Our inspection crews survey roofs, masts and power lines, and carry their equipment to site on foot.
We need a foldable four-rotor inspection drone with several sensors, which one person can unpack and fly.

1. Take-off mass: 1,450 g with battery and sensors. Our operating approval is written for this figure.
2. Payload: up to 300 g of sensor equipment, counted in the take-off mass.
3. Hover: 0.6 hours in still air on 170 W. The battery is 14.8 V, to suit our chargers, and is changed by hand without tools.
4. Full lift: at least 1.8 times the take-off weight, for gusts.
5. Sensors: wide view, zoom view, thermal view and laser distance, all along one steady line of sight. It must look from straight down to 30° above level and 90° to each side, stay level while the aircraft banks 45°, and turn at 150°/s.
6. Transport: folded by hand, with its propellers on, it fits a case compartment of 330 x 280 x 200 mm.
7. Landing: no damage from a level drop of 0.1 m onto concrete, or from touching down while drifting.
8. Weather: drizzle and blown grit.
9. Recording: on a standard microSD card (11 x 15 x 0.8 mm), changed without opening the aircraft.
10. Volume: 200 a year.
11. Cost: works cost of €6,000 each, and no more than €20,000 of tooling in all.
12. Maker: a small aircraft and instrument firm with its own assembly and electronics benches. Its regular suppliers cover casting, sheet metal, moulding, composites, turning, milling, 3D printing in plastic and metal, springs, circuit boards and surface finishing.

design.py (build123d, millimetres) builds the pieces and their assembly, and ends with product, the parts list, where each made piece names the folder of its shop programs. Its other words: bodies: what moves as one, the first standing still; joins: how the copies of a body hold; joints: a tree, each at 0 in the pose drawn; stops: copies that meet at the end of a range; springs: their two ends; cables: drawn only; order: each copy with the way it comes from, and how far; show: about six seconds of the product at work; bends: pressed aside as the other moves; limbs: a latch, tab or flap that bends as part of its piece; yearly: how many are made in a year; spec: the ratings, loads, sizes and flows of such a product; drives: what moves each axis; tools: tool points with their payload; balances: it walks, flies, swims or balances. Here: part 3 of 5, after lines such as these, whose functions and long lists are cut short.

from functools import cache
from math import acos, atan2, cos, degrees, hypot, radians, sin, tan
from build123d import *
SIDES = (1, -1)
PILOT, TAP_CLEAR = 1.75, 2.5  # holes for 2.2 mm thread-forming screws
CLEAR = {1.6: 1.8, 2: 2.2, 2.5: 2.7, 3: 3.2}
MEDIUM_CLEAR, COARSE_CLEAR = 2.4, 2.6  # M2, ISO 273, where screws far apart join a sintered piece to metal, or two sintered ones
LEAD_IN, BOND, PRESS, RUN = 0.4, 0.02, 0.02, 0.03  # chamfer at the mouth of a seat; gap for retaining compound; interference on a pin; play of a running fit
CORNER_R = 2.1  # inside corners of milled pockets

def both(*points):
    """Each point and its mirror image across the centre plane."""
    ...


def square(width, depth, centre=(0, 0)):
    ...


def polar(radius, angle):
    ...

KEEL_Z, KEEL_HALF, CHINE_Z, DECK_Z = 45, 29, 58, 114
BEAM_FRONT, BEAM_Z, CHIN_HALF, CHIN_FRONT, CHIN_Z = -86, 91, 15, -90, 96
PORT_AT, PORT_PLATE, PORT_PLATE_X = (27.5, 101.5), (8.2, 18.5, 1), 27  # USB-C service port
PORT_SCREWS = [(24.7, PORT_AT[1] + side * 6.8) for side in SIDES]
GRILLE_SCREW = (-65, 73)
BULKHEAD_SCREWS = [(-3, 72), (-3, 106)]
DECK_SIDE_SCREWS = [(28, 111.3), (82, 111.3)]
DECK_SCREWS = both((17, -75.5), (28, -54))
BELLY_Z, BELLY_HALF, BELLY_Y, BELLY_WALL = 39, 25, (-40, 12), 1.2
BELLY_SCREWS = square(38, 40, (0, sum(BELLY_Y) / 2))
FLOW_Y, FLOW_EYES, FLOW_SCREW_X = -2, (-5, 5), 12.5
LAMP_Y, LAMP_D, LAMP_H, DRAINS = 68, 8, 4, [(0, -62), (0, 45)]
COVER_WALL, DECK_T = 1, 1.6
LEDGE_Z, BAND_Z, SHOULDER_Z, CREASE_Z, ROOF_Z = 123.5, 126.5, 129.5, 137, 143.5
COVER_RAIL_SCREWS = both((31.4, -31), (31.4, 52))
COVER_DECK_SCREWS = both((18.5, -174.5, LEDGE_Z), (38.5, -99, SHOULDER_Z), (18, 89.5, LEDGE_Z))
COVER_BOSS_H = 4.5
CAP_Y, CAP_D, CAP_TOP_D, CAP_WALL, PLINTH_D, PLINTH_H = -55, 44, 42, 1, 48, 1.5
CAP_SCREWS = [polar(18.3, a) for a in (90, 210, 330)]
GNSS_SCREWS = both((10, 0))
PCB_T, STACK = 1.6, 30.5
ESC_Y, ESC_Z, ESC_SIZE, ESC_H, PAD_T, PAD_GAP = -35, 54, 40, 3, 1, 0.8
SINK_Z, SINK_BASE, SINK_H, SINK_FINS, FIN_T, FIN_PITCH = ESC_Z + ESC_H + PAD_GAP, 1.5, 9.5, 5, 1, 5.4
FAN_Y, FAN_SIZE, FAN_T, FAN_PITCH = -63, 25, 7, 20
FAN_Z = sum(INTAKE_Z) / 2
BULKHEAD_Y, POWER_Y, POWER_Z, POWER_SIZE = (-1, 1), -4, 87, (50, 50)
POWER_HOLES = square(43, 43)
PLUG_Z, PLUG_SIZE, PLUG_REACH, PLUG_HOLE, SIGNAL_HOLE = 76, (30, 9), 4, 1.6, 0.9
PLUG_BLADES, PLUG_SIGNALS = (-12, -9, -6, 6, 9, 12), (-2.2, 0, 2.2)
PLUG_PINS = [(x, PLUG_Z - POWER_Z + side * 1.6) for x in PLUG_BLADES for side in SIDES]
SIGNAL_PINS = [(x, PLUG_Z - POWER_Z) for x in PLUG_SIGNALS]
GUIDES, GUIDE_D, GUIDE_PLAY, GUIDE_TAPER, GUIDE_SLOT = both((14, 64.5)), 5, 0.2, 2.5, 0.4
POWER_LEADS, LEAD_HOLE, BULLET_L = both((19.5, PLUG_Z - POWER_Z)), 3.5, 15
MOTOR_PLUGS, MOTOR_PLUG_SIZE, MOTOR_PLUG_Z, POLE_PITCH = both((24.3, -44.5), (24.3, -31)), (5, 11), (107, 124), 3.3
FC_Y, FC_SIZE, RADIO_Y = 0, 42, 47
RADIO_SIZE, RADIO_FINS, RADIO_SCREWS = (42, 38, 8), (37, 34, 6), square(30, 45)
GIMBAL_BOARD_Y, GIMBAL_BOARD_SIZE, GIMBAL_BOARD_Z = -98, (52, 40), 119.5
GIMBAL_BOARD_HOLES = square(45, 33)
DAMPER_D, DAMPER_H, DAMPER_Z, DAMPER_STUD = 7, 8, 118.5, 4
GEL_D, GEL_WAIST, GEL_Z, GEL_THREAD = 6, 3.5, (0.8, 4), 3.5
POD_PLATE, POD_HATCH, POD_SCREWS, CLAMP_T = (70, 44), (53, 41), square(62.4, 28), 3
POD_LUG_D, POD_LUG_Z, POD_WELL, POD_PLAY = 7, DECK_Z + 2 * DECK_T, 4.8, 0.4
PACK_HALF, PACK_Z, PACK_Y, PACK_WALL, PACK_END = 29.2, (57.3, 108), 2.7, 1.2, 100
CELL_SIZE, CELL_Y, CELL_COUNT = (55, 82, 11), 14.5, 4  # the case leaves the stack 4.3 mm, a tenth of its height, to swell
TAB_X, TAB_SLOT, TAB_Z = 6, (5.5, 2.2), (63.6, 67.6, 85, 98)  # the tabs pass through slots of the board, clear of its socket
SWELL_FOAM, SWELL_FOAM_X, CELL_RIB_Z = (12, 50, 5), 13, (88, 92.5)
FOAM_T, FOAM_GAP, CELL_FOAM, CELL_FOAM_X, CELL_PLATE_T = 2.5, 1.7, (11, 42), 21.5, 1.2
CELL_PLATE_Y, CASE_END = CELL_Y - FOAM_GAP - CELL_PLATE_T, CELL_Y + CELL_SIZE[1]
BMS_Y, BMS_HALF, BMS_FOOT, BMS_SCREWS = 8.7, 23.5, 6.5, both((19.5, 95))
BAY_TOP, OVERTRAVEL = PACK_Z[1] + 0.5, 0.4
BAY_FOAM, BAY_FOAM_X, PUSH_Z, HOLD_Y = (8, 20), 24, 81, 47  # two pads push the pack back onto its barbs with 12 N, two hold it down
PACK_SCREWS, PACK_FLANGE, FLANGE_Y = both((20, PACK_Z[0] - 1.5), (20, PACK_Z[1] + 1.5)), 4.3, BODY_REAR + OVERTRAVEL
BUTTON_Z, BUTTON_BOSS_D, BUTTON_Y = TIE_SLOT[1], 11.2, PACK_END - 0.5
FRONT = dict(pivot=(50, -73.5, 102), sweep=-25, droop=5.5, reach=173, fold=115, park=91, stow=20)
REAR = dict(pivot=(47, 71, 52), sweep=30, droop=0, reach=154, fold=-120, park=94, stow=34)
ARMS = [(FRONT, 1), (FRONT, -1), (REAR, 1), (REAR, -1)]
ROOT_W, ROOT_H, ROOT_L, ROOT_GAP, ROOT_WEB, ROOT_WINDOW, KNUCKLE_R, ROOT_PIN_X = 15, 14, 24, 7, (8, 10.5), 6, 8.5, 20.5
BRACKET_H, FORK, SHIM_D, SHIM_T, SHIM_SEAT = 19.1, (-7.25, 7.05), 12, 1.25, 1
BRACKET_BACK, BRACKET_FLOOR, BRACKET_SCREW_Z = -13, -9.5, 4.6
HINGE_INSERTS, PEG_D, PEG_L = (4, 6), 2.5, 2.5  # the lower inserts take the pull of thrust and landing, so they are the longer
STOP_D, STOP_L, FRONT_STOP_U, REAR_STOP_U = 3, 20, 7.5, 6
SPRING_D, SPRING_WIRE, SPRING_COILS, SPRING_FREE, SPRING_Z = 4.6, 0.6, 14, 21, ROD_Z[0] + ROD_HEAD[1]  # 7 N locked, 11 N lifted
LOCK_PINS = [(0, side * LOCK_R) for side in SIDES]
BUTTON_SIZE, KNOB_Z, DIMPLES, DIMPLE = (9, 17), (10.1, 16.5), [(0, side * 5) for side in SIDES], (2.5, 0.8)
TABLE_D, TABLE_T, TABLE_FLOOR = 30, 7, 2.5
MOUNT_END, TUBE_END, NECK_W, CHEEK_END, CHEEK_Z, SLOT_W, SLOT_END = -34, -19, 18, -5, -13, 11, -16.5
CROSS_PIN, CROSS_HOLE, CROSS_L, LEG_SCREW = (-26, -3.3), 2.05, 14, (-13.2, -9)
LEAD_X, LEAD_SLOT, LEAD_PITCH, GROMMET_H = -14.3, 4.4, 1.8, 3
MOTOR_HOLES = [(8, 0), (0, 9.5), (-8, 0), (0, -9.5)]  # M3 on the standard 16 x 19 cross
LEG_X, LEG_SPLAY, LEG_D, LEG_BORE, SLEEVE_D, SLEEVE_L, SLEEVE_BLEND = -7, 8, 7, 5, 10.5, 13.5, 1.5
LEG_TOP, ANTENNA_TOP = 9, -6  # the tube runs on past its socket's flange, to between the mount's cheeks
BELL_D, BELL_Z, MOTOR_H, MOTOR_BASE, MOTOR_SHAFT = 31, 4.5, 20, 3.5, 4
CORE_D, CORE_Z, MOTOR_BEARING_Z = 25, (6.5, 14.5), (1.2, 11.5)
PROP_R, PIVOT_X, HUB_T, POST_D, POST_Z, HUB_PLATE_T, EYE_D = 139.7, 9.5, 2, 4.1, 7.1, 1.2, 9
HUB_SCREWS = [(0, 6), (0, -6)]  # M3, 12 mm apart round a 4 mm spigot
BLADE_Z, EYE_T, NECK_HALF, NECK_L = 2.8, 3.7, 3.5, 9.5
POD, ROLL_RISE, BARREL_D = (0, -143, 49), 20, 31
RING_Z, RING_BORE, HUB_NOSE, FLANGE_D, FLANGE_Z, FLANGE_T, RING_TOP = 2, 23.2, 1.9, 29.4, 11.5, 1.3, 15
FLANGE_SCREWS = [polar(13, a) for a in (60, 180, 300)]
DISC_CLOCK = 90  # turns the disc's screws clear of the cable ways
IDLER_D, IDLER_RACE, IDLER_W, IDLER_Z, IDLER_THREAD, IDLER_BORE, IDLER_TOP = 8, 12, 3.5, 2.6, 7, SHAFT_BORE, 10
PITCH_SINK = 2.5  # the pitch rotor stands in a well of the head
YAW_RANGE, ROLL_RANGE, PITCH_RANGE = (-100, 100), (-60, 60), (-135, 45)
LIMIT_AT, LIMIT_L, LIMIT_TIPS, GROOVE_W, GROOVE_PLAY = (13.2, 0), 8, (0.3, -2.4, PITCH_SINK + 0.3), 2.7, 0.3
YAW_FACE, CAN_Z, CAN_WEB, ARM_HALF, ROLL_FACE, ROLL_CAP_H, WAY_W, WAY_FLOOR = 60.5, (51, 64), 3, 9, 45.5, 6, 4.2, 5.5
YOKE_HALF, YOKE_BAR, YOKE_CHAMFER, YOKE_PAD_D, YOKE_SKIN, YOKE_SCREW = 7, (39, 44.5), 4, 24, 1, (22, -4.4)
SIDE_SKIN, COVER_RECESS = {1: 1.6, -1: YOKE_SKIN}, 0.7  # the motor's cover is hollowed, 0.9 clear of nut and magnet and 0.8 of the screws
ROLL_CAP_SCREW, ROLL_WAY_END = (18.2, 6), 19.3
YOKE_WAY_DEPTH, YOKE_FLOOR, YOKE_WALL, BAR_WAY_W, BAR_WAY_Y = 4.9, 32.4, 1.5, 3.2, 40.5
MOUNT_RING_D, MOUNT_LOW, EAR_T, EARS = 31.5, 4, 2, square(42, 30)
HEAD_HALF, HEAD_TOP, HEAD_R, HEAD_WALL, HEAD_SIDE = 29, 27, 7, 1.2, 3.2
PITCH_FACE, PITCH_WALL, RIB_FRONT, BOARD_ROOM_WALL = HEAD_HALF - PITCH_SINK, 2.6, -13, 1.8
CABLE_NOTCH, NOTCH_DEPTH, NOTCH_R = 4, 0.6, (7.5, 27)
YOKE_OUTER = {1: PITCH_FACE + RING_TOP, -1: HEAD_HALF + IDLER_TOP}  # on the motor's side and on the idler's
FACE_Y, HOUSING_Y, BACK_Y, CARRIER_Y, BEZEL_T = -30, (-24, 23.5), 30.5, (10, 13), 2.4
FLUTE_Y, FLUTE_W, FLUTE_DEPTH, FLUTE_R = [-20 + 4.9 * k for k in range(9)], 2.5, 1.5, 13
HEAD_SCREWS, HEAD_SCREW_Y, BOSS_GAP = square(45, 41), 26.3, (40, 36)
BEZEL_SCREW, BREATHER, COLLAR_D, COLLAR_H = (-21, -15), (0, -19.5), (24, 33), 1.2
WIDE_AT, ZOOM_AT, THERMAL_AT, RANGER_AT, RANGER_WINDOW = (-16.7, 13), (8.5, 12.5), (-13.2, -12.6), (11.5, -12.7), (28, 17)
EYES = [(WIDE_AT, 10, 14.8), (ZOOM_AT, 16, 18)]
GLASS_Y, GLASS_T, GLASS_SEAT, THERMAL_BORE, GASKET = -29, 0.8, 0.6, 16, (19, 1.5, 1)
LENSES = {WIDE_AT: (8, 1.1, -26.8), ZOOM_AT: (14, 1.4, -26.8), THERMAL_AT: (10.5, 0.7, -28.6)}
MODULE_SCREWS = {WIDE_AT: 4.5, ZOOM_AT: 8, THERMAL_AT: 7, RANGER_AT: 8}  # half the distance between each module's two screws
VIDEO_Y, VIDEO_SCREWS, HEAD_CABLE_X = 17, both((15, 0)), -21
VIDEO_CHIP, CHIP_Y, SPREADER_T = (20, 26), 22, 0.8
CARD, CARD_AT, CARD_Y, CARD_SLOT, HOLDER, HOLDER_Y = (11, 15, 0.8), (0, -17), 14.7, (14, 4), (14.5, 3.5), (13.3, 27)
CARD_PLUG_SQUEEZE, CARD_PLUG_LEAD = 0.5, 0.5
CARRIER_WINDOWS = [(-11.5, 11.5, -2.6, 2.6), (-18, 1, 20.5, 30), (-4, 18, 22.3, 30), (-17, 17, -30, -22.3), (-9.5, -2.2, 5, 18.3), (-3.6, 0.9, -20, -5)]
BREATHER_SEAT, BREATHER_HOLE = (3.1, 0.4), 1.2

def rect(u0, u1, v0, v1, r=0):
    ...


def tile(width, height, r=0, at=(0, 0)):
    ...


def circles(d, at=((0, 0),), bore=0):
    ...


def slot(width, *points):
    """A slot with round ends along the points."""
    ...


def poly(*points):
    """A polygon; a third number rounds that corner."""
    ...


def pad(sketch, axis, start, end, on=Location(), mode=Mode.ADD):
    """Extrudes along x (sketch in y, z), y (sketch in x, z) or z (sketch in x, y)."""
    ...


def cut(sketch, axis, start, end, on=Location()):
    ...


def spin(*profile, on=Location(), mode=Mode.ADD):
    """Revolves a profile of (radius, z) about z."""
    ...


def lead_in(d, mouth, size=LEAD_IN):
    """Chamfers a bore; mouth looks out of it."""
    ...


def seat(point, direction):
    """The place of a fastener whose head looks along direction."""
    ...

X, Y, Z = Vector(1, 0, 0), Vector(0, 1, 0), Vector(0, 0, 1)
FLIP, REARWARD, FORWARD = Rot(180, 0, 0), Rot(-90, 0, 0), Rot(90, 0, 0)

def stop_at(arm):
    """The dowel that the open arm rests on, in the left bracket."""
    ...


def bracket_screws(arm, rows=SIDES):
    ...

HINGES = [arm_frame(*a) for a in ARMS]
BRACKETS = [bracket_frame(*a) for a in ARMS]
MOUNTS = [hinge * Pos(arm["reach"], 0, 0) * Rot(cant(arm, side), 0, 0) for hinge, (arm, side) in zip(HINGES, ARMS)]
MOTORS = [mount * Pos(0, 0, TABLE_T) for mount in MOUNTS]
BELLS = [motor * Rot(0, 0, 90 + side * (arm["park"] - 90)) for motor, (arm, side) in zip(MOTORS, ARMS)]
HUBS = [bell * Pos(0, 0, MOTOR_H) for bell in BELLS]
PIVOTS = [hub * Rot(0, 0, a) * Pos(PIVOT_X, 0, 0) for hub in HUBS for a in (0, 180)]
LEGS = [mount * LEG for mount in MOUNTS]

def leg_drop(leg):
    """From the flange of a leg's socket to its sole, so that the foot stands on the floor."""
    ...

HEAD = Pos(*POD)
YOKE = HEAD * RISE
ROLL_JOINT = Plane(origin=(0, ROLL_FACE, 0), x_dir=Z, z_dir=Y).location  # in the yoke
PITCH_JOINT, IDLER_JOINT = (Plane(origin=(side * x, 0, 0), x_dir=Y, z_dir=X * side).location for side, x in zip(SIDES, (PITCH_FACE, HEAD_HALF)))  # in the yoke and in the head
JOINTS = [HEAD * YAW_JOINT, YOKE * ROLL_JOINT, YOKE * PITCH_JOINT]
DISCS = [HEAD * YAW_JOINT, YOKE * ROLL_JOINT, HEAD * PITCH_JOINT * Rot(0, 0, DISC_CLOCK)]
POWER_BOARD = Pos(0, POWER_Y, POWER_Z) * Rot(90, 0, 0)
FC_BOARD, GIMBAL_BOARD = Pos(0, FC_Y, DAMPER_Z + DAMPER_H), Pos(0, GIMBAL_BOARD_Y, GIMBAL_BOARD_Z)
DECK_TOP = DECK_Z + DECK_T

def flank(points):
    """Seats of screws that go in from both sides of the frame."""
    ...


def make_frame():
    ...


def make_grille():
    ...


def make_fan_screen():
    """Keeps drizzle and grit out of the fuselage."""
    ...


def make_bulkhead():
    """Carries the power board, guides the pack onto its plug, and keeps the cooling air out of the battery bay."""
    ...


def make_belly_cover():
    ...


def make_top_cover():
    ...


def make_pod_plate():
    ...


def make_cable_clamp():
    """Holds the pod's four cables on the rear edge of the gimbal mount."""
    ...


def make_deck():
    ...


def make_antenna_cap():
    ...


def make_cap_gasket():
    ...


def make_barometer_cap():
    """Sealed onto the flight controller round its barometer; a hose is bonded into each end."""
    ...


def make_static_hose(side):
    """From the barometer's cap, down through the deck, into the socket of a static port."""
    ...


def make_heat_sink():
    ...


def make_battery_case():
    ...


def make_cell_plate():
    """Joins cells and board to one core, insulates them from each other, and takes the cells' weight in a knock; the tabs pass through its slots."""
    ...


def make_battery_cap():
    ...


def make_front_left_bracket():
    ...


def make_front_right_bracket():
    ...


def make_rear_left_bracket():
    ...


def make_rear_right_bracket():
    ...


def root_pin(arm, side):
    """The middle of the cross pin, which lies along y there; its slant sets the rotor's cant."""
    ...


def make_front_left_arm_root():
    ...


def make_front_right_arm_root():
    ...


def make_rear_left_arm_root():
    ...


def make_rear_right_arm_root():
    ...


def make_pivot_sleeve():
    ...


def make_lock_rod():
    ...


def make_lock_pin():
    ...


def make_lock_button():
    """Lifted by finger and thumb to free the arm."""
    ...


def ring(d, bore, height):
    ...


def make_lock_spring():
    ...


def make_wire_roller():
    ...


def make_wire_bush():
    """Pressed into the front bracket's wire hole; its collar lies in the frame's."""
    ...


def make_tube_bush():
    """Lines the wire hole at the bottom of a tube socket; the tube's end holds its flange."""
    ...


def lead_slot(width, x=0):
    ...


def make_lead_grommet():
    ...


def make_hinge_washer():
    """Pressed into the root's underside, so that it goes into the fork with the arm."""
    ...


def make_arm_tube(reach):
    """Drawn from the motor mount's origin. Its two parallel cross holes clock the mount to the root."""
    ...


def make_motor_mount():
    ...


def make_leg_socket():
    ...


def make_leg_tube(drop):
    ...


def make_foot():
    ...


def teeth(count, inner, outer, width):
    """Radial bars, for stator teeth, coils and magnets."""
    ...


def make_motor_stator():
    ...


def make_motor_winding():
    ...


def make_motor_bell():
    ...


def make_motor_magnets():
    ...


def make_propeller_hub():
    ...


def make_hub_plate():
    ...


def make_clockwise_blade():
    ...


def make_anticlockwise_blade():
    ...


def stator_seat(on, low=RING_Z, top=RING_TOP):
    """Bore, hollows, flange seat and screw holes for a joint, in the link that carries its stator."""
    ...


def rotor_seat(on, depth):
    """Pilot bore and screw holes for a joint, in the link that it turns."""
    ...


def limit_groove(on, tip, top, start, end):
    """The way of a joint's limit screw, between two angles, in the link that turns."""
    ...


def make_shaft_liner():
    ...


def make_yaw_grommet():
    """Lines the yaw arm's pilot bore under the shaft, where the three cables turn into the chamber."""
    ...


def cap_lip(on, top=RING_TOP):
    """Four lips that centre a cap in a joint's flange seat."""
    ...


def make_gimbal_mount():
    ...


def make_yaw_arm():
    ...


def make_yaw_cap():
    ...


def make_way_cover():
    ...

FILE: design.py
@cache
def make_roll_cap():
    r, top = BARREL_D / 2, RING_TOP + ROLL_CAP_H
    with BuildPart() as cap:
        spin((0, RING_TOP), (r, RING_TOP), (r, top, 3), (0, top))
        pad(poly((12, RING_TOP), (ROLL_WAY_END + 3, RING_TOP), (ROLL_WAY_END + 3, RING_TOP + 1.5), (16, top - 1), (12, top - 1)), "y", -3.4, 3.4)
        pad(slot(5, (14, 4), ROLL_CAP_SCREW), "z", RING_TOP, RING_TOP + YOKE_SKIN)
        cut(circles(CLEAR[1.6], [ROLL_CAP_SCREW]), "z", RING_TOP, RING_TOP + YOKE_SKIN)
        spin((0, RING_TOP), (r - 1, RING_TOP), (r - 1, top - 1, 2), (0, top - 1), mode=Mode.SUBTRACT)
        cut(poly((11, RING_TOP), (ROLL_WAY_END + 2, RING_TOP), (ROLL_WAY_END + 2, RING_TOP + 1), (15.6, top - 2), (11, top - 2)), "y", -2.3, 2.3)
        pad(circles(BARREL_D - 1, bore=FLANGE_D - 2), "z", RING_TOP, RING_TOP + 0.8)
        cut(circles(4, FLANGE_SCREWS), "z", RING_TOP, RING_TOP + 0.2)
        cut(rect(10, r + 1, -2.3, 2.3), "z", RING_TOP, RING_TOP + 0.8)
        cap_lip(Location())
    return cap.part


@cache
def make_yoke():
    inner, boss = HEAD_HALF + RING_Z, IDLER_Z + IDLER_W
    (front, rear), room = YOKE_BAR, YOKE_HALF - YOKE_WALL
    with BuildPart() as yoke:
        pad(poly(*[(side * x, y) for side, outer in YOKE_OUTER.items()
                   for x, y in ((inner, front), (inner, 0), (outer, 0), (outer, rear - YOKE_CHAMFER), (outer - YOKE_CHAMFER, rear))[::side]]), "z", -YOKE_HALF, YOKE_HALF)
        pad(circles(YOKE_PAD_D), "y", front, ROLL_FACE)
        for side, outer in YOKE_OUTER.items():
            pad(circles(BARREL_D), "x", side * inner, side * outer)
        stator_seat(PITCH_JOINT, inner - PITCH_FACE)
        rotor_seat(ROLL_JOINT, ROLL_FACE - front)
        limit_groove(ROLL_JOINT, LIMIT_TIPS[1], 0, *ROLL_RANGE)
        # Idler bearing's seat, cable ways and cover screws
        cut(circles(IDLER_RACE - 1.2), "z", RING_Z, RING_TOP, IDLER_JOINT)
        cut(circles(IDLER_RACE + BOND), "z", IDLER_Z, RING_TOP, IDLER_JOINT)
        lead_in(IDLER_RACE + BOND, IDLER_JOINT * Pos(0, 0, boss))
        cut(circles(FLANGE_D), "z", boss, RING_TOP, IDLER_JOINT)
        cut(circles(FLANGE_D, bore=IDLER_RACE + 4), "z", YOKE_FLOOR - HEAD_HALF, RING_TOP, IDLER_JOINT)
        for side, outer in YOKE_OUTER.items():
            floor = outer - YOKE_WAY_DEPTH
            cut(rect(0, side * outer, -BAR_WAY_W / 2, BAR_WAY_W / 2), "y", BAR_WAY_Y, ROLL_FACE)
            cut(rect(10.5, rear, -WAY_W / 2, WAY_W / 2), "x", side * floor, side * outer)
            cut(poly((17, -WAY_W / 2, CORNER_R), (YOKE_SCREW[0] + 2.5, -WAY_W / 2, 0.8), (YOKE_SCREW[0] + 2.5, -room, CORNER_R), (front - 0.5, -room, CORNER_R),
                     (front - 0.5, room, CORNER_R), (17, room, CORNER_R)), "x", side * YOKE_FLOOR, side * outer)
            cut(rect(side * (YOKE_PAD_D / 2 + 1.5), side * (floor - 1.5), -room, room, CORNER_R), "y", BAR_WAY_Y, ROLL_FACE)
            cut(circles(1.6, [YOKE_SCREW]), "x", side * inner, side * outer)
    return yoke.part


@cache
def make_yoke_cover(side):
    outer, rear = YOKE_OUTER[side], YOKE_BAR[1]
    top, thick, corner = outer - PITCH_FACE, SIDE_SKIN[side], YOKE_SKIN * tan(radians(22.5))
    skin = outer + thick
    with BuildPart() as cover:
        pad(poly((outer, 0), (skin, 0), (skin, rear - YOKE_CHAMFER + corner + YOKE_SKIN - thick), (outer - YOKE_CHAMFER + corner, rear + YOKE_SKIN), (YOKE_PAD_D / 2 + 0.9, rear + YOKE_SKIN),
                 (YOKE_PAD_D / 2 + 0.9, rear), (outer - YOKE_CHAMFER, rear), (outer, rear - YOKE_CHAMFER)), "z", -YOKE_HALF, YOKE_HALF)
        spin((0, top), (BARREL_D / 2, top), (BARREL_D / 2, top + thick - 0.6), (BARREL_D / 2 - 0.6, top + thick), (0, top + thick), on=PITCH_JOINT)
        cap_lip(PITCH_JOINT, top)
        if side > 0:
            cut(circles(FLANGE_D - 2), "z", top, top + COVER_RECESS, PITCH_JOINT)
            cut(circles(3.6, FLANGE_SCREWS), "z", top, top + COVER_RECESS, PITCH_JOINT)
        cut(circles(CLEAR[1.6], [YOKE_SCREW]), "x", outer, skin)
        if side < 0:
            mirror(about=Plane.YZ, mode=Mode.REPLACE)
    return cover.part


def make_left_yoke_cover():
    return make_yoke_cover(1)


def make_right_yoke_cover():
    return make_yoke_cover(-1)

# ---------------------------------------------------------------- camera head


def head_outline(inset=0):
    return tile(2 * (HEAD_HALF - inset), 2 * (HEAD_TOP - inset), HEAD_R - inset)


def head_room(inset=0, ribs=True):
    """The housing's pocket: thick under the flutes, and with a rib for the pitch rotor and one for the idler."""
    x, z = HEAD_HALF - HEAD_WALL - inset, HEAD_TOP - HEAD_WALL - inset

    def wall(side, crest, half, foot):
        rib = [(x, -foot, 4.2), (crest - inset, -half), (crest - inset, half), (x, foot, 4.2)]
        return [(side * u, *rest) for u, *rest in [(x, -z, 4.2 - inset), *(rib if ribs else []), (x, z, 9.5 - inset)][::side]]

    return poly(*wall(1, PITCH_FACE - PITCH_WALL, 10, 14.5), *wall(-1, HEAD_HALF - HEAD_SIDE, 9.5, 12))


def flute_centre(side):
    """The centre of the arc that floors the flutes on one top edge."""
    back = (FLUTE_R + FLUTE_DEPTH - HEAD_R) * cos(radians(45))
    return side * (HEAD_HALF - HEAD_R - back), HEAD_TOP - HEAD_R - back


@cache
def make_head_housing():
    front, rear = HOUSING_Y
    with BuildPart() as housing:
        pad(head_outline(), "y", front, rear)
        for side in SIDES:
            x, z = flute_centre(side)
            with BuildSketch() as flute:
                add(rect(x, side * HEAD_HALF, z, HEAD_TOP))
                add(circles(2 * FLUTE_R, [(x, z)]), mode=Mode.SUBTRACT)
            for y in FLUTE_Y:
                cut(flute.sketch, "y", y - FLUTE_W / 2, y + FLUTE_W / 2)
        for side in SIDES:
            pad(circles(COLLAR_D[1], bore=COLLAR_D[0]), "x", side * HEAD_HALF, side * (HEAD_HALF + COLLAR_H))
        # The head's cable lies in this notch, 2.6 under the yoke's hub, while the head slides in; the yoke's arm hides it
        cut(slot(CABLE_NOTCH, *[polar(r, ROLL_RISE) for r in NOTCH_R]), "x", -HEAD_HALF - COLLAR_H, NOTCH_DEPTH - HEAD_HALF)
        # Sensor room, and the board room between four corner bosses
        cut(head_room(), "y", front, CARRIER_Y[1])
        cut(head_room(ribs=False), "y", front, RIB_FRONT)
        cut(tile(2 * (HEAD_HALF - BOARD_ROOM_WALL), BOSS_GAP[1], CORNER_R + 1), "y", CARRIER_Y[1], rear)
        cut(tile(BOSS_GAP[0], 2 * (HEAD_TOP - HEAD_WALL) - 0.5, CORNER_R + 1), "y", CARRIER_Y[1], rear)
        cut(circles(CLEAR[2], HEAD_SCREWS), "y", CARRIER_Y[1], rear)
        cut(circles(RING_BORE), "z", 0, PITCH_SINK, PITCH_JOINT)
        rotor_seat(PITCH_JOINT * Rot(0, 0, DISC_CLOCK), PITCH_WALL)
        limit_groove(PITCH_JOINT, LIMIT_TIPS[2], PITCH_SINK + COLLAR_H, *[ROLL_RISE + limit for limit in PITCH_RANGE])
        cut(circles(IDLER_THREAD), "z", -HEAD_SIDE, 0, IDLER_JOINT)
        cut(circles(2, [BEZEL_SCREW]), "x", -HEAD_HALF, HEAD_HALF)
        for side in SIDES:
            cut(circles(BREATHER_SEAT[0], [BREATHER]), "x", side * (HEAD_HALF - BREATHER_SEAT[1]), side * HEAD_HALF)
        cut(circles(BREATHER_HOLE, [BREATHER]), "x", -HEAD_HALF, HEAD_HALF)
    return housing.part


@cache
def make_bezel():
    front, inside = HOUSING_Y[0], FACE_Y + BEZEL_T
    with BuildPart() as bezel:
        pad(head_outline(), "y", FACE_Y, front)
        fillet(bezel.faces().sort_by(Axis.Y)[0].edges(), 1.5)
        pad(head_room(0.15, ribs=False), "y", front, front + 1.5)
        cut(tile(2 * HEAD_HALF - 8.6, 2 * HEAD_TOP - 5, 8), "y", inside, front + 1.5)
        for side in SIDES:
            pad(rect(front, BEZEL_SCREW[0] + 2.5, BEZEL_SCREW[1] - 2.5, BEZEL_SCREW[1] + 2.5), "x", side * (HEAD_HALF - 5.2), side * (HEAD_HALF - HEAD_WALL - 0.15))
        cut(circles(1.35, [BEZEL_SCREW]), "x", -HEAD_HALF, HEAD_HALF)
        # Sunk panel round the zoom lens, and the ring round the thermal lens
        x, z = ZOOM_AT
        cut(poly((x - 12.4, z - 12, 11.9), (26.5, z - 12, 4), (26.5, z + 12, 5), (x - 12.4, z + 12, 11.9)), "y", FACE_Y, FACE_Y + 0.6)
        cut(circles(20.8, [THERMAL_AT]), "y", FACE_Y, FACE_Y + 0.6)
        cut(circles(THERMAL_BORE, [THERMAL_AT]), "y", FACE_Y, inside)
        for centre, glass, recess in EYES:
            step = FACE_Y - GLASS_Y
            spin((0, 0), (recess / 2, 0), (recess / 2 - 0.7, step), (glass / 2 + 0.1, step), (glass / 2 + 0.1, step - GLASS_SEAT), (glass / 2 - 0.8, step - GLASS_SEAT),
                 (glass / 2 - 0.8, -BEZEL_T), (0, -BEZEL_T), on=seat((centre[0], FACE_Y, centre[1]), -Y), mode=Mode.SUBTRACT)
        cut(tile(RANGER_WINDOW[0] + 0.2, RANGER_WINDOW[1] + 0.2, 2.6, RANGER_AT), "y", FACE_Y, FACE_Y + 1)
        cut(tile(RANGER_WINDOW[0] - 4, RANGER_WINDOW[1] - 4, 2, RANGER_AT), "y", FACE_Y, inside)
    return bezel.part


@cache
def make_head_back():
    rear = HOUSING_Y[1]
    with BuildPart() as back:
        pad(head_outline(), "y", rear, BACK_Y)
        fillet(back.faces().sort_by(Axis.Y)[-1].edges(), HEAD_R - 0.5)
        with BuildPart(mode=Mode.SUBTRACT) as room:
            pad(head_outline(HEAD_WALL), "y", rear, BACK_Y - HEAD_WALL)
            fillet(room.faces().sort_by(Axis.Y)[-1].edges(), HEAD_R - HEAD_WALL - 0.5)
            for x, z in HEAD_SCREWS:
                cut(tile(12, 12, 3, (x * 1.11, z * 1.12)), "y", rear, BACK_Y)
        cut(circles(MEDIUM_CLEAR, HEAD_SCREWS), "y", rear, BACK_Y)
        cut(circles(4.3, HEAD_SCREWS), "y", HEAD_SCREW_Y, BACK_Y)
        cut(head_outline(HEAD_WALL), "y", rear, rear + SPREADER_T)  # rebate for the heat spreader
        cut(tile(*CARD_SLOT, 0.5, CARD_AT), "y", rear, BACK_Y)
    return back.part


@cache
def make_heat_spreader():
    """Leads the video board's 3 W from its pad into the fluted housing, against which the head's four screws clamp it."""
    with BuildPart() as spreader:
        pad(head_outline(HEAD_WALL + 0.2), "z", 0, SPREADER_T)
        for side in SIDES:
            cut(rect(-18.5, 18.5, side * VIDEO_CHIP[1] / 2, side * 2 * HEAD_TOP, 2), "z", 0, SPREADER_T)
        cut(circles(MEDIUM_CLEAR, HEAD_SCREWS), "z", 0, SPREADER_T)
    return spreader.part


@cache
def make_card_plug():
    """Its stem is larger than the slot, which squeezes it, and leads in with a chamfer."""
    with BuildPart() as plug:
        pad(tile(CARD_SLOT[0] + CARD_PLUG_SQUEEZE, CARD_SLOT[1] + CARD_PLUG_SQUEEZE, 0.5 + CARD_PLUG_SQUEEZE / 2, CARD_AT), "y", BACK_Y - HEAD_WALL - CARD_PLUG_LEAD, BACK_Y)
        chamfer(plug.edges().group_by(Axis.Y)[0], CARD_PLUG_LEAD)
        pad(tile(CARD_SLOT[0] + 2, CARD_SLOT[1] + 2, 1, CARD_AT), "y", BACK_Y, BACK_Y + 0.8)
        cut(tile(CARD[0] + 0.8, CARD[2] + 0.8, 0.3, CARD_AT), "y", CARD_Y, CARD_Y + CARD[1] + 0.5)
    return plug.part


@cache
def make_memory_card():
    with BuildPart() as card:
        pad(tile(CARD[0], CARD[2], 0, CARD_AT), "y", CARD_Y, CARD_Y + CARD[1])
    return card.part


def module_screws(centre):
    return [(centre[0] + side * MODULE_SCREWS[centre], centre[1]) for side in SIDES]


@cache
def make_sensor_carrier():
    with BuildPart() as carrier:
        pad(head_room(0.1), "y", *CARRIER_Y)
        cut(circles(2, HEAD_SCREWS + VIDEO_SCREWS), "y", *CARRIER_Y)
        for centre, pitch in MODULE_SCREWS.items():
            cut(circles(CLEAR[2], module_screws(centre)), "y", *CARRIER_Y)
            cut(tile(2 * pitch - 4.6, 15 if pitch > 5 else 11, CORNER_R, centre), "y", *CARRIER_Y)
        for window in CARRIER_WINDOWS:
            cut(rect(*window, CORNER_R), "y", *CARRIER_Y)
        cut(lead_slot(LEAD_SLOT, HEAD_CABLE_X), "y", *CARRIER_Y)
    return carrier.part


@cache
def make_module(centre, width, height, length, barrel):
    """A sensor module: its body on the carrier, its lens barrel up to the bezel."""
    back, inside = CARRIER_Y[0], FACE_Y + BEZEL_T
    with BuildPart() as module:
        pad(tile(width, height, 2, centre), "y", back - length, back)
        if barrel:
            glass, _, rim = LENSES[centre]
            pad(circles(barrel, [centre]), "y", rim - 0.4, back - length)
            pad(circles(barrel + 1.5, [centre]), "y", back - length - 3, back - length)
            cut(circles(glass, [centre]), "y", rim - 0.4, rim + 1)
        else:
            pad(circles(10, both((6, 0))).moved(Pos(*centre)), "y", inside + 0.4, back - length)
        if centre == THERMAL_AT:  # collar for the gasket
            pad(circles(GASKET[0], [centre]), "y", inside + GASKET[2], inside + GASKET[2] + 1)
        cut(circles(2, module_screws(centre)), "y", back - 4, back)
    return module.part


@cache
def make_front_lens(centre):
    """The outermost element of a camera's own lens."""
    glass, sag, _ = LENSES[centre]
    with BuildPart() as lens:
        with BuildSketch(Plane.XZ):
            with BuildLine():
                Polyline((0, sag), (0, -1), (glass / 2, -1), (glass / 2, 0))
                TangentArc((0, sag), (glass / 2, 0), tangent=(1, 0))
            make_face()
        revolve(axis=Axis.Z)
    return lens.part


@cache
def disc(d, height):
    with BuildPart() as part:
        pad(circles(d), "z", 0, height)
    return part.part


def make_lens_window(d):
    """Plane and parallel, so that it has no optical power."""
    return disc(d, GLASS_T)


@cache
def make_ranger_window():
    with BuildPart() as window:
        pad(tile(*RANGER_WINDOW, 2.5, RANGER_AT), "y", FACE_Y, FACE_Y + 1)
    return window.part


@cache
def make_video_board():
    with BuildPart() as board:
        pad(tile(36, 40, 2), "y", VIDEO_Y, VIDEO_Y + 1.2)
        pad(circles(4, VIDEO_SCREWS), "y", CARRIER_Y[1], VIDEO_Y)
        pad(tile(*VIDEO_CHIP, 1), "y", VIDEO_Y + 1.2, CHIP_Y)
        pad(tile(*HOLDER, 0, CARD_AT), "y", *HOLDER_Y)
        cut(tile(CARD[0] + 0.2, CARD[2], 0, CARD_AT), "y", CARD_Y, HOLDER_Y[1])  # upright microSD holder, down to its ejector
        cut(circles(CLEAR[2], VIDEO_SCREWS), "y", CARRIER_Y[1], VIDEO_Y + 1.2)
    return board.part


# ---------------------------------------------------------------- boards and bought units in the fuselage


@cache
def plain_board(width, depth, holes, d):
    with BuildPart() as board:
        pad(tile(width, depth, 3), "z", 0, PCB_T)
        cut(circles(d, holes), "z", 0, PCB_T)
    return board.part


def make_power_board():
    with BuildPart() as board:
        add(plain_board(*POWER_SIZE, tuple(POWER_HOLES), TAP_CLEAR))
        cut(circles(PLUG_HOLE, PLUG_PINS), "z", 0, PCB_T)
        cut(circles(SIGNAL_HOLE, SIGNAL_PINS), "z", 0, PCB_T)
        cut(circles(LEAD_HOLE, POWER_LEADS), "z", 0, PCB_T)
    return board.part


def make_flight_controller():
    return plain_board(FC_SIZE, FC_SIZE, tuple(square(STACK, STACK)), CLEAR[3])


def make_gimbal_controller():
    return plain_board(*GIMBAL_BOARD_SIZE, tuple(GIMBAL_BOARD_HOLES), TAP_CLEAR)


@cache
def make_motor_controller():
    holes = square(STACK, STACK)
    with BuildPart() as esc:
        pad(tile(ESC_SIZE + 6, ESC_SIZE, 3), "z", 0, PCB_T)
        pad(circles(5.5, holes), "z", PCB_T, ESC_H + PAD_GAP)
        with Locations((0, 0, PCB_T)):
            with GridLocations(5.8, 5.8, 4, 6):
                Box(5, 5, ESC_H - PCB_T, align=(Align.CENTER, Align.CENTER, Align.MIN))
        with GridLocations(11, 11, 2, 2):
            Box(6, 6, 1.2, align=(Align.CENTER, Align.CENTER, Align.MAX))
        cut(circles(CLEAR[3], holes), "z", 0, ESC_H + PAD_GAP)
    return esc.part


@cache
def block(width, depth, height, r=0):
    with BuildPart() as part:
        pad(tile(width, depth, r), "z", 0, height)
    return part.part


def make_thermal_pad():
    return block(23, 34, PAD_T)


def make_cell():
    return block(*CELL_SIZE, 2)


def make_cell_foam():
    return block(*CELL_FOAM, FOAM_T)


def make_swell_foam():
    return block(*SWELL_FOAM)


def make_bay_foam():
    return block(*BAY_FOAM, FOAM_T)


@cache
def make_fan():
    with BuildPart() as fan:
        pad(tile(FAN_SIZE, FAN_SIZE, 2.5), "z", 0, FAN_T)
        cut(circles(FAN_SIZE - 1.6, bore=12), "z", 0, FAN_T)
        pad(teeth(4, 5, 12, 1.2), "z", 0, 1)
        with PolarLocations(8.3, 7):
            with Locations(Pos(0, 0, 4) * Rot(40, 0, 0)):
                Box(5.6, 5.5, 0.6)
        cut(circles(TAP_CLEAR, square(FAN_PITCH, FAN_PITCH)), "z", 0, FAN_T)
    return fan.part


def plug_contacts():
    """The x and the height of each blade."""
    return [(x, 5) for x in PLUG_BLADES] + [(x, 2) for x in PLUG_SIGNALS]


@cache
def make_battery_plug():
    root, tip = PACK_Y - OVERTRAVEL - 0.2, PACK_Y + PLUG_REACH
    with BuildPart() as plug:
        pad(tile(*PLUG_SIZE, 1, (0, PLUG_Z)), "y", POWER_Y, root)
        for x, height in plug_contacts():
            pad(poly((x - 0.4, root), (x + 0.4, root), (x + 0.4, tip - 1), (x + 0.1, tip), (x - 0.1, tip), (x - 0.4, tip - 1)), "z", PLUG_Z - height / 2, PLUG_Z + height / 2)
        pad(circles(PLUG_HOLE - 0.25, PLUG_PINS), "z", 0, PCB_T + 1, POWER_BOARD)
        pad(circles(SIGNAL_HOLE - 0.25, SIGNAL_PINS), "z", 0, PCB_T + 1, POWER_BOARD)
    return plug.part


@cache
def make_supply_plug():
    """A mated pair of bullet contacts, one half soldered into the power board."""
    r, pin = 3.2, LEAD_HOLE / 2 - 0.1
    with BuildPart() as plug:
        spin((0, -PCB_T - 0.8), (pin, -PCB_T - 0.8), (pin, 0), (r, 0), (r, 7), (r - 0.5, 7), (r - 0.5, BULLET_L), (0, BULLET_L))
    return plug.part


@cache
def make_motor_plug():
    """Mated: the socket stands in the deck, the plug comes from above. The bevelled corner is the key."""
    (width, length), (low, high) = MOTOR_PLUG_SIZE, MOTOR_PLUG_Z
    with BuildPart() as plug:
        pad(tile(width, length, 0.5), "z", low, DECK_TOP + 2)
        pad(tile(width, length + 2, 0.5), "z", DECK_TOP, DECK_TOP + 1)
        pad(tile(width - 0.6, length - 0.6), "z", DECK_TOP + 2, high)
        chamfer(plug.edges().filter_by(Axis.Z).group_by(Axis.Z)[-1].sort_by(Axis((0, 0, 0), (1, 1, 0)))[-1], 1)
    return plug.part


@cache
def make_battery_board():
    with BuildPart() as bms:
        pad(rect(-BMS_HALF, BMS_HALF, PACK_Z[0] + 4, PACK_Z[1] - 4, 2), "y", BMS_Y, BMS_Y + PCB_T)
        cut(circles(GUIDE_D + 3.2, GUIDES), "y", BMS_Y, BMS_Y + PCB_T)
        pad(tile(*PLUG_SIZE, 1, (0, PLUG_Z)), "y", PACK_Y, BMS_Y)
        for x, height in plug_contacts():
            cut(tile(0.8, height + 0.6, at=(x, PLUG_Z)), "y", PACK_Y, PACK_Y + PLUG_REACH + OVERTRAVEL + 0.5)
            cut(poly((x - 0.8, PACK_Y), (x + 0.8, PACK_Y), (x, PACK_Y + 1.2)), "z", PLUG_Z - height / 2 - 0.3, PLUG_Z + height / 2 + 0.3)
        for x in (-11, -4, 4, 11):
            pad(tile(5, 6, at=(x, sum(TAB_Z[2:]) / 2)), "y", BMS_Y - 1.2, BMS_Y)
        for at in both(*[(TAB_X, z) for z in TAB_Z]):
            cut(tile(*TAB_SLOT, 0.5, at), "y", BMS_Y, BMS_Y + PCB_T)
        pad(circles(4.5, BMS_SCREWS), "y", BMS_FOOT, BMS_Y)
        cut(circles(2, BMS_SCREWS), "y", BMS_FOOT, BMS_Y + PCB_T)
    return bms.part


@cache
def make_radio():
    with BuildPart() as radio:
        pad(tile(*RADIO_SIZE[:2], 2), "z", 0, RADIO_SIZE[2])
        with Locations((0, 0, RADIO_SIZE[2])):
            with GridLocations((RADIO_FINS[0] - 1) / 9, 0, 10, 1):
                Box(1, *RADIO_FINS[1:], align=(Align.CENTER, Align.CENTER, Align.MIN))
        for x, y in RADIO_SCREWS[:2]:
            pad(slot(5, (x, y), (x, -y)), "z", 0, PCB_T)
        cut(circles(TAP_CLEAR, RADIO_SCREWS), "z", 0, PCB_T)
    return radio.part


@cache
def make_satellite_receiver():
    with BuildPart() as receiver:
        pad(circles(30), "z", 0, 5)
        spin((0, 5), (4, 5), (4, 7), (12, 7), (11, 28, 2), (0, 28))
        cut(circles(2, GNSS_SCREWS), "z", 0, 4.5)
    return receiver.part


@cache
def make_flow_sensor():
    ears = both((FLOW_SCREW_X, 0))
    with BuildPart() as sensor:
        pad(tile(31, 15, 2), "z", 0, PCB_T)
        pad(circles(7, [(x, 0) for x in FLOW_EYES]), "z", -4, 0)
        cut(circles(TAP_CLEAR, ears), "z", 0, PCB_T)
    return sensor.part


def make_flow_window():
    return disc(8, 1)


@cache
def make_status_lamp():
    r = LAMP_D / 2
    with BuildPart() as lamp:
        spin((0, -2), (r + 1, -2, 1.5), (r + 1, 0), (r, 0), (r, LAMP_H), (0, LAMP_H))
    return lamp.part


@cache
def make_link_antenna():
    with BuildPart() as antenna:
        spin((0, ANTENNA_TOP), (LEG_BORE / 2 - 0.05, ANTENNA_TOP), (LEG_BORE / 2 - 0.05, -30), (1, -31), (1, -58), (0, -58))
    return antenna.part


@cache
def make_service_port():
    width, height, thick = PORT_PLATE
    face = BEAM_FRONT - thick
    with BuildPart() as port:
        pad(tile(width, height, 1, (PORT_PLATE_X, PORT_AT[1])), "y", face, BEAM_FRONT)
        pad(tile(3.6, 9.4, 1.7, PORT_AT), "y", BEAM_FRONT, face + 7.5)
        cut(tile(2.6, 8.4, 1.25, PORT_AT), "y", face, face + 6.5)  # USB-C receptacle
        pad(tile(0.7, 6.7, at=PORT_AT), "y", face + 1.5, face + 6.5)
        cut(circles(1.9, PORT_SCREWS), "y", face, BEAM_FRONT)
    return port.part


@cache
def make_power_button():
    with BuildPart() as button:
        spin((0, 1.8), (2.8, 1.8), (2.8, 1.2), (4.2, 1.2), (4.8, 0.6), (4.8, 0), (4.05, 0), (4.05, -11), (0, -11))
    return button.part


@cache
def make_damper():
    r = DAMPER_D / 2
    with BuildPart() as damper:
        spin((0, -DAMPER_STUD), (1.5, -DAMPER_STUD), (1.5, 0), (r, 0), (r, 1.5), (r - 0.7, DAMPER_H / 2), (r, DAMPER_H - 1.5), (r, DAMPER_H), (1.5, DAMPER_H), (1.5, 3), (0, 3))
    return damper.part


@cache
def make_gel_mount():
    r, waist, (low, high), floor = GEL_D / 2, GEL_WAIST / 2, GEL_Z, DAMPER_H - GEL_THREAD
    with BuildPart() as mount:
        spin((0, -DAMPER_STUD), (1.5, -DAMPER_STUD), (1.5, 0), (r, 0), (r, low), (waist, low, 0.6), (waist, high, 0.6), (r, high), (r, DAMPER_H), (1.5, DAMPER_H), (1.5, floor), (0, floor))
    return mount.part


# ---------------------------------------------------------------- standard parts

HEADS = {"cap": {2: (3.8, 2), 3: (5.5, 3)}, "button": {2.5: (4.7, 1.4), 3: (5.7, 1.65)}, "pan": {1.6: (3.2, 1.3), 2: (4, 1.6)}, "tapping": {1.7: (3.2, 1.41), 2.2: (4.2, 1.83)},
         "countersunk": {2: (4.48, 1.24)}}


@cache
def screw(kind, d, length):
    (across, high), r = HEADS[kind][d], d / 2
    rim = across / 2
    head = {"cap": [(r, 0), (rim, 0), (rim, 0.9 * high), (rim - 0.1 * high, high), (0, high)],
            "button": [(r, 0), (rim, 0), (rim, 0.15 * high), (0.9 * rim, 0.45 * high), (0.45 * rim, high), (0, high)],
            "pan": [(r, 0), (rim, 0), (rim, 0.45 * high), (0.62 * rim, high), (0, high)],
            "tapping": [(r, 0), (rim, 0), (rim, 0.58 * high), (0.68 * rim, high), (0, high)],
            "countersunk": [(r, -high), (rim, 0), (0, 0)]}[kind]
    tip = [(0.1 * d, -length), (r, 0.8 * d - length)] if kind == "tapping" else [(0.38 * d, -length), (r, 0.12 * d - length)]
    top = head[-1][1]
    with BuildPart() as part:
        spin((0, -length), *tip, *head)
        with BuildSketch(Plane.XY.offset(top)):
            if kind in ("pan", "tapping"):
                Rectangle(d, 0.22 * d)
                Rectangle(0.22 * d, d)
            else:
                RegularPolygon(0.36 * d, 6, major_radius=False)
        extrude(amount=-0.55 * high, mode=Mode.SUBTRACT)
    return part.part


@cache
def set_screw(d, length):
    with BuildPart() as part:
        spin((0, -length), (0.38 * d, -length), (d / 2, 0.12 * d - length), (d / 2, 0), (0, 0))
        with BuildSketch():
            RegularPolygon(0.225 * d, 6, major_radius=False)
        extrude(amount=-1.5 * d, mode=Mode.SUBTRACT)
    return part.part


@cache
def insert(d, length):
    with BuildPart() as part:
        pad(circles(d + 1, bore=d), "z", -length, 0)
    return part.part


@cache
def dowel(d, length):
    with BuildPart() as part:
        pad(circles(d), "z", 0, length)
        chamfer(part.edges().filter_by(GeomType.CIRCLE), d / 10)
    return part.part


# ---------------------------------------------------------------- assembly

STACK_HOLES = square(STACK, STACK)
DAMPERS = [(x, POD[1] + y) for x, y in EARS] + square(STACK, STACK, (0, FC_Y))
UPPER_SCREWS, LOWER_SCREWS = ([(place, side, y, z) for (arm, side), place in zip(ARMS, BRACKETS) for y, z in bracket_screws(arm, [row])] for row in SIDES)
CELL_Z, MOUNT_TOP = PACK_Z[0] + PACK_WALL, DAMPER_Z + DAMPER_H + EAR_T
STACK_MIDDLE = CELL_Z + CELL_COUNT * CELL_SIZE[2] / 2
MODULES = [("Wide camera", WIDE_AT, 14, 14, 20, 11), ("Zoom camera", ZOOM_AT, 24, 23, 34, 17), ("Thermal camera", THERMAL_AT, 21, 21, 24, THERMAL_BORE - 0.4), ("Rangefinder", RANGER_AT, 24, 15, 34, 0)]


def lens_place(centre):
    return HEAD * seat((centre[0], LENSES[centre][2], centre[1]), -Y)


if __name__ == "__main__":
    tapping, long_tapping = screw("tapping", 2.2, 6.5), screw("tapping", 2.2, 9.5)
    assembly = Compound(children=[
        Location() * make_frame(),  # Frame-1
        *[place * seat((side * BRACKET_BACK, y, z), X * side) * insert(2.5, HINGE_INSERTS[0]) for place, side, y, z in UPPER_SCREWS],  # Hinge insert
        *[place * seat((side * BRACKET_BACK, y, z), X * side) * insert(2.5, HINGE_INSERTS[1]) for place, side, y, z in LOWER_SCREWS],  # Long hinge insert
        *[Pos(x, y, DECK_Z) * insert(2, 3) for x, y in COVER_RAIL_SCREWS],  # Cover insert
        *[Pos(x, y, z - COVER_BOSS_H) * insert(2, 3) for x, y, z in COVER_DECK_SCREWS],  # Cover insert
        *[Pos(x, ESC_Y + y, ESC_Z) * insert(3, 4) for x, y in STACK_HOLES],  # Stack insert
        *[Pos(x, y, DAMPER_Z) * insert(3, 4) for x, y in DAMPERS],  # Stack insert
        Location() * make_grille(),  # Grille-1
        *[place * long_tapping for place in flank([GRILLE_SCREW])],  # Grille screw
        Pos(0, FAN_Y, FAN_Z) * FORWARD * make_fan_screen(),  # Fan screen-1
        Pos(0, FAN_Y, FAN_Z) * Rot(-90, 0, 0) * make_fan(),  # Fan-1
        *[seat((x, FAN_Y + FAN_T, z), Y) * screw("tapping", 2.2, 13) for x, z in square(FAN_PITCH, FAN_PITCH, (0, FAN_Z))],  # Fan screw
        Location() * make_service_port(),  # Service port-1
        *[seat((x, BEAM_FRONT - PORT_PLATE[2], z), -Y) * screw("tapping", 1.7, 5) for x, z in PORT_SCREWS],  # Port screw
        seat((0, BUTTON_Y, BUTTON_Z), Y) * make_power_button(),  # Power button-1
        Pos(0, LAMP_Y, KEEL_Z) * make_status_lamp(),  # Status lamp-1
        Pos(0, ESC_Y, ESC_Z) * make_motor_controller(),  # Motor controller-1
        Pos(0, ESC_Y, ESC_Z + ESC_H) * make_thermal_pad(),  # Thermal pad-1
        Pos(0, ESC_Y, SINK_Z) * make_heat_sink(),  # Heat sink-1
        *[Pos(x, ESC_Y + y, SINK_Z + SINK_BASE) * screw("button", 3, 10) for x, y in STACK_HOLES],  # Stack screw
        Location() * make_bulkhead(),  # Bulkhead-1
        POWER_BOARD * make_power_board(),  # Power board-1
        Location() * make_battery_plug(),  # Battery plug-1
        *[POWER_BOARD * Pos(x, y, PCB_T) * make_supply_plug() for x, y in POWER_LEADS],  # Supply plug
        *[Pos(side * BAY_FOAM_X, BULKHEAD_Y[1], PUSH_Z) * REARWARD * make_bay_foam() for side in SIDES],  # Bay foam
        *[Pos(side * BAY_FOAM_X, HOLD_Y, PACK_Z[1] + FOAM_GAP) * FLIP * make_bay_foam() for side in SIDES],  # Bay foam
        *[Pos(x, y, 0) * make_motor_plug() for x, y in MOTOR_PLUGS],  # Motor plug
        *[POWER_BOARD * Pos(x, y, PCB_T) * tapping for x, y in POWER_HOLES],  # Board screw
        *[Pos(x, GIMBAL_BOARD_Y + y, GIMBAL_BOARD_Z + PCB_T) * tapping for x, y in GIMBAL_BOARD_HOLES],  # Board screw
        *[Pos(side * FLOW_SCREW_X, FLOW_Y, KEEL_Z + 0.5 + PCB_T) * tapping for side in SIDES],  # Board screw
        *[Pos(x, RADIO_Y + y, DECK_TOP + PCB_T) * tapping for x, y in RADIO_SCREWS],  # Board screw
        *[place * tapping for place in flank(BULKHEAD_SCREWS + DECK_SIDE_SCREWS)],  # Body screw
        *[Pos(x, y, DECK_TOP) * tapping for x, y in DECK_SCREWS],  # Body screw
        *[Pos(x, y, KEEL_Z - DECK_T) * FLIP * tapping for x, y in BELLY_SCREWS],  # Body screw
        *[Pos(x, CAP_Y + y, ROOF_Z - COVER_WALL) * FLIP * tapping for x, y in CAP_SCREWS],  # Body screw
        Location() * make_belly_cover(),  # Belly cover-1
        Pos(0, FLOW_Y, KEEL_Z + 0.5) * make_flow_sensor(),  # Flow sensor-1
        *[Pos(x, FLOW_Y, BELLY_Z) * make_flow_window() for x in FLOW_EYES],  # Flow window
        Location() * make_deck(),  # Deck-1
        *[Pos(x, POD[1] + y, POD_LUG_Z) * FLIP * insert(2, 3) for x, y in POD_SCREWS],  # Pod insert
        Pos(0, POD[1], 0) * make_pod_plate(),  # Pod plate-1
        *[Pos(x, POD[1] + y, DECK_TOP) * FLIP * screw("pan", 2, 5) for x, y in POD_SCREWS],  # Pod screw
        Pos(0, POD[1], MOUNT_TOP) * make_cable_clamp(),  # Cable clamp-1
        *[Pos(x, y, MOUNT_TOP + CLAMP_T) * screw("button", 3, 8) for x, y in DAMPERS[2:4]],  # Clamp screw
        *[Pos(x, y, DAMPER_Z) * make_damper() for x, y in DAMPERS[:4]],  # Damper
        *[Pos(x, y, DAMPER_Z) * make_gel_mount() for x, y in DAMPERS[4:]],  # Gel mount
        *[Pos(x, y, MOUNT_TOP) * screw("button", 3, 6) for x, y in DAMPERS[:2]],  # Damper screw
        *[Pos(x, y, DAMPER_Z + DAMPER_H + PCB_T) * screw("button", 3, 4) for x, y in DAMPERS[4:]],  # Controller screw
        FC_BOARD * make_flight_controller(),  # Flight controller-1
        FC_BOARD * Pos(0, 0, PCB_T) * make_barometer_cap(),  # Barometer cap-1
        Location() * make_static_hose(1),  # Left static hose-1
        Location() * make_static_hose(-1),  # Right static hose-1
        GIMBAL_BOARD * make_gimbal_controller(),  # Gimbal controller-1
        Pos(0, RADIO_Y, DECK_TOP) * make_radio(),  # Radio-1
        *[Pos(x, CAP_Y + y, ROOF_Z - COVER_WALL) * FLIP * screw("pan", 2, 5) for x, y in GNSS_SCREWS],  # Receiver screw
        Location() * make_top_cover(),  # Top cover-1
        Pos(0, CAP_Y, ROOF_Z) * make_satellite_receiver(),  # Satellite receiver-1
        Pos(0, CAP_Y, ROOF_Z) * make_cap_gasket(),  # Cap gasket-1
        Pos(0, CAP_Y, ROOF_Z) * make_antenna_cap(),  # Antenna cap-1
        *[Pos(x, y, LEDGE_Z) * screw("cap", 2, 12) for x, y in COVER_RAIL_SCREWS],  # Long cover screw
        *[Pos(x, y, z) * screw("cap", 2, 8) for x, y, z in COVER_DECK_SCREWS],  # Cover screw

        Location() * make_battery_case(),  # Battery case-1
        Location() * make_battery_board(),  # Battery board-1
        *[seat((x, PACK_Y, z), -Y) * screw("countersunk", 2, 8) for x, z in BMS_SCREWS],  # Battery board screw
        *[Pos(0, CELL_Y + CELL_SIZE[1] / 2, CELL_Z + k * CELL_SIZE[2]) * make_cell() for k in range(CELL_COUNT)],  # Cell
        Location() * make_cell_plate(),  # Cell plate-1
        *[Pos(side * CELL_FOAM_X, CELL_Y - FOAM_GAP, STACK_MIDDLE) * REARWARD * make_cell_foam() for side in SIDES],  # Cell foam

        *[Pos(side * CELL_FOAM_X, CASE_END + FOAM_GAP, STACK_MIDDLE) * FORWARD * make_cell_foam() for side in SIDES],  # Cell foam
        *[Pos(side * SWELL_FOAM_X, CELL_Y + CELL_SIZE[1] / 2, CELL_Z + CELL_COUNT * CELL_SIZE[2]) * make_swell_foam() for side in SIDES],  # Swell foam
        Location() * make_battery_cap(),  # Battery cap-1
        *[seat((x, CASE_END + DECK_T, z), Y) * tapping for x, z in PACK_SCREWS],  # Battery screw

        BRACKETS[0] * make_front_left_bracket(),  # Front left bracket-1
        BRACKETS[1] * make_front_right_bracket(),  # Front right bracket-1
        BRACKETS[2] * make_rear_left_bracket(),  # Rear left bracket-1
        BRACKETS[3] * make_rear_right_bracket(),  # Rear right bracket-1
        *[place * seat((side * BRACKET_BACK, 0, 0), X * side) * make_wire_bush() for place, side in zip(BRACKETS, SIDES)],  # Wire bush
        *[place * seat((side * BRACKET_FLOOR, y, z), X * side) * screw("button", 2.5, 8) for place, side, y, z in UPPER_SCREWS],  # Bracket screw
        *[place * seat((side * BRACKET_FLOOR, y, z), X * side) * screw("button", 2.5, 10) for place, side, y, z in LOWER_SCREWS],  # Long bracket screw
        *[place * Pos(side * stop_at(arm)[0], stop_at(arm)[1], -BRACKET_H / 2) * dowel(STOP_D, STOP_L) for (arm, side), place in zip(ARMS, BRACKETS)],  # Stop pin
        *[place * Pos(0, 0, FORK[0]) * make_hinge_washer() for place in HINGES],  # Hinge washer
        *[place * make_pivot_sleeve() for place in BRACKETS],  # Pivot sleeve
        *[place * make_lock_rod() for place in BRACKETS],  # Lock rod
        *[place * Pos(x, y, 0) * make_lock_pin() for place in BRACKETS for x, y in LOCK_PINS],  # Lock pin
        *[place * Pos(0, 0, SPRING_Z) * make_lock_spring() for place in BRACKETS],  # Lock spring
        *[place * make_lock_button() for place in BRACKETS],  # Lock button
        *[place * Pos(0, 0, KNOB_Z[1]) * screw("countersunk", 2, 8) for place in BRACKETS],  # Button screw
        HINGES[0] * make_front_left_arm_root(),  # Front left arm root-1
        HINGES[1] * make_front_right_arm_root(),  # Front right arm root-1
        HINGES[2] * make_rear_left_arm_root(),  # Rear left arm root-1
        HINGES[3] * make_rear_right_arm_root(),  # Rear right arm root-1
        *[place * seat((ROOT_WEB[1], 0, 0), -X) * make_tube_bush() for place in HINGES],  # Tube bush
        *[place * seat((TUBE_END, 0, 0), X) * make_tube_bush() for place in MOUNTS],  # Tube bush
        *[place * Pos(LEAD_X, 0, TABLE_T) * make_lead_grommet() for place in MOUNTS],  # Lead grommet
        *[place * Pos(0, 0, -ROOT_GAP / 2) * make_wire_roller() for place in HINGES],  # Wire roller
        *[place * make_arm_tube(FRONT["reach"]) for place in MOUNTS[:2]],  # Front arm tube
        *[place * make_arm_tube(REAR["reach"]) for place in MOUNTS[2:]],  # Rear arm tube
        *[place * make_motor_mount() for place in MOUNTS],  # Motor mount
        *[place * seat((CROSS_PIN[0], -CROSS_L / 2, CROSS_PIN[1]), Y) * dowel(2, CROSS_L) for place in MOUNTS],  # Cross pin
        *[place * root_pin(*arm) * seat((0, -CROSS_L / 2, 0), Y) * dowel(2, CROSS_L) for place, arm in zip(HINGES, ARMS)],  # Cross pin
        *[place * make_leg_socket() for place in MOUNTS],  # Leg socket
        *[place * seat((LEG_SCREW[0], NECK_W / 2 - 2, LEG_SCREW[1]), Y) * screw("cap", 2, 16) for place in MOUNTS],  # Leg screw
        *[place * make_leg_tube(leg_drop(place)) for place in LEGS[:2]],  # Front leg
        *[place * make_leg_tube(leg_drop(place)) for place in LEGS[2:]],  # Rear leg
        *[place * make_link_antenna() for place in LEGS[:2]],  # Link antenna
        *[place * Pos(0, 0, -leg_drop(place)) * make_foot() for place in LEGS],  # Foot

        *[place * make_motor_stator() for place in MOTORS],  # Motor stator
        *[place * make_motor_winding() for place in MOTORS],  # Motor winding
        *[place * Pos(0, 0, z) * ring(9, MOTOR_SHAFT + 0.04, 4) for place in MOTORS for z in MOTOR_BEARING_Z],  # Motor bearing
        *[place * make_motor_bell() for place in BELLS],  # Motor bell
        *[place * Pos(0, 0, CORE_Z[0]) * make_motor_magnets() for place in BELLS],  # Motor magnets
        *[place * Pos(x, y, -TABLE_FLOOR) * FLIP * screw("button", 3, 6) for place in MOTORS for x, y in MOTOR_HOLES],  # Motor screw
        *[place * make_propeller_hub() for place in HUBS],  # Propeller hub
        *[place * Pos(x, y, HUB_T) * screw("cap", 3, 5) for place in HUBS for x, y in HUB_SCREWS],  # Hub screw
        *[place * Pos(0, 0, HUB_T) * ring(9, 4.3, 0.8) for place in PIVOTS],  # Blade washer
        *[place * Pos(0, 0, BLADE_Z) * make_clockwise_blade() for place in PIVOTS[:2] + PIVOTS[6:]],  # Clockwise blade
        *[place * Pos(0, 0, BLADE_Z) * make_anticlockwise_blade() for place in PIVOTS[2:6]],  # Anticlockwise blade
        *[place * Pos(0, 0, BLADE_Z + EYE_T) * ring(9, 4.3, POST_Z - BLADE_Z - EYE_T) for place in PIVOTS],  # Wave washer
        *[place * Pos(0, 0, POST_Z) * make_hub_plate() for place in HUBS],  # Hub plate
        *[place * Pos(0, 0, POST_Z + HUB_PLATE_T) * screw("button", 2.5, 6) for place in PIVOTS],  # Blade screw

        JOINTS[0] * make_gimbal_mount(),  # Gimbal mount-1
        HEAD * make_yaw_arm(),  # Yaw arm-1
        HEAD * Pos(0, 0, CAN_Z[0]) * make_yaw_cap(),  # Yaw cap-1
        HEAD * make_way_cover(),  # Way cover-1
        JOINTS[1] * make_roll_cap(),  # Roll cap-1
        YOKE * make_yoke(),  # Yoke-1
        YOKE * make_left_yoke_cover(),  # Left yoke cover-1
        YOKE * make_right_yoke_cover(),  # Right yoke cover-1
        *[YOKE * seat((side * (YOKE_OUTER[side] + SIDE_SKIN[side]), *YOKE_SCREW), X * side) * screw("pan", 1.6, 4) for side in SIDES],  # Yoke screw
        JOINTS[1] * Pos(*ROLL_CAP_SCREW, RING_TOP + YOKE_SKIN) * screw("pan", 1.6, 4),  # Roll cap screw-1
        *[place * Pos(*LIMIT_AT, tip + LIMIT_L) * set_screw(2, LIMIT_L) for place, tip in zip(JOINTS, LIMIT_TIPS)],  # Limit screw
        *[place * Pos(0, 0, -1.3) * make_shaft_liner() for place in DISCS[:2]],  # Shaft liner
        DISCS[0] * Pos(0, 0, -CAN_WEB) * make_yaw_grommet(),  # Yaw grommet-1
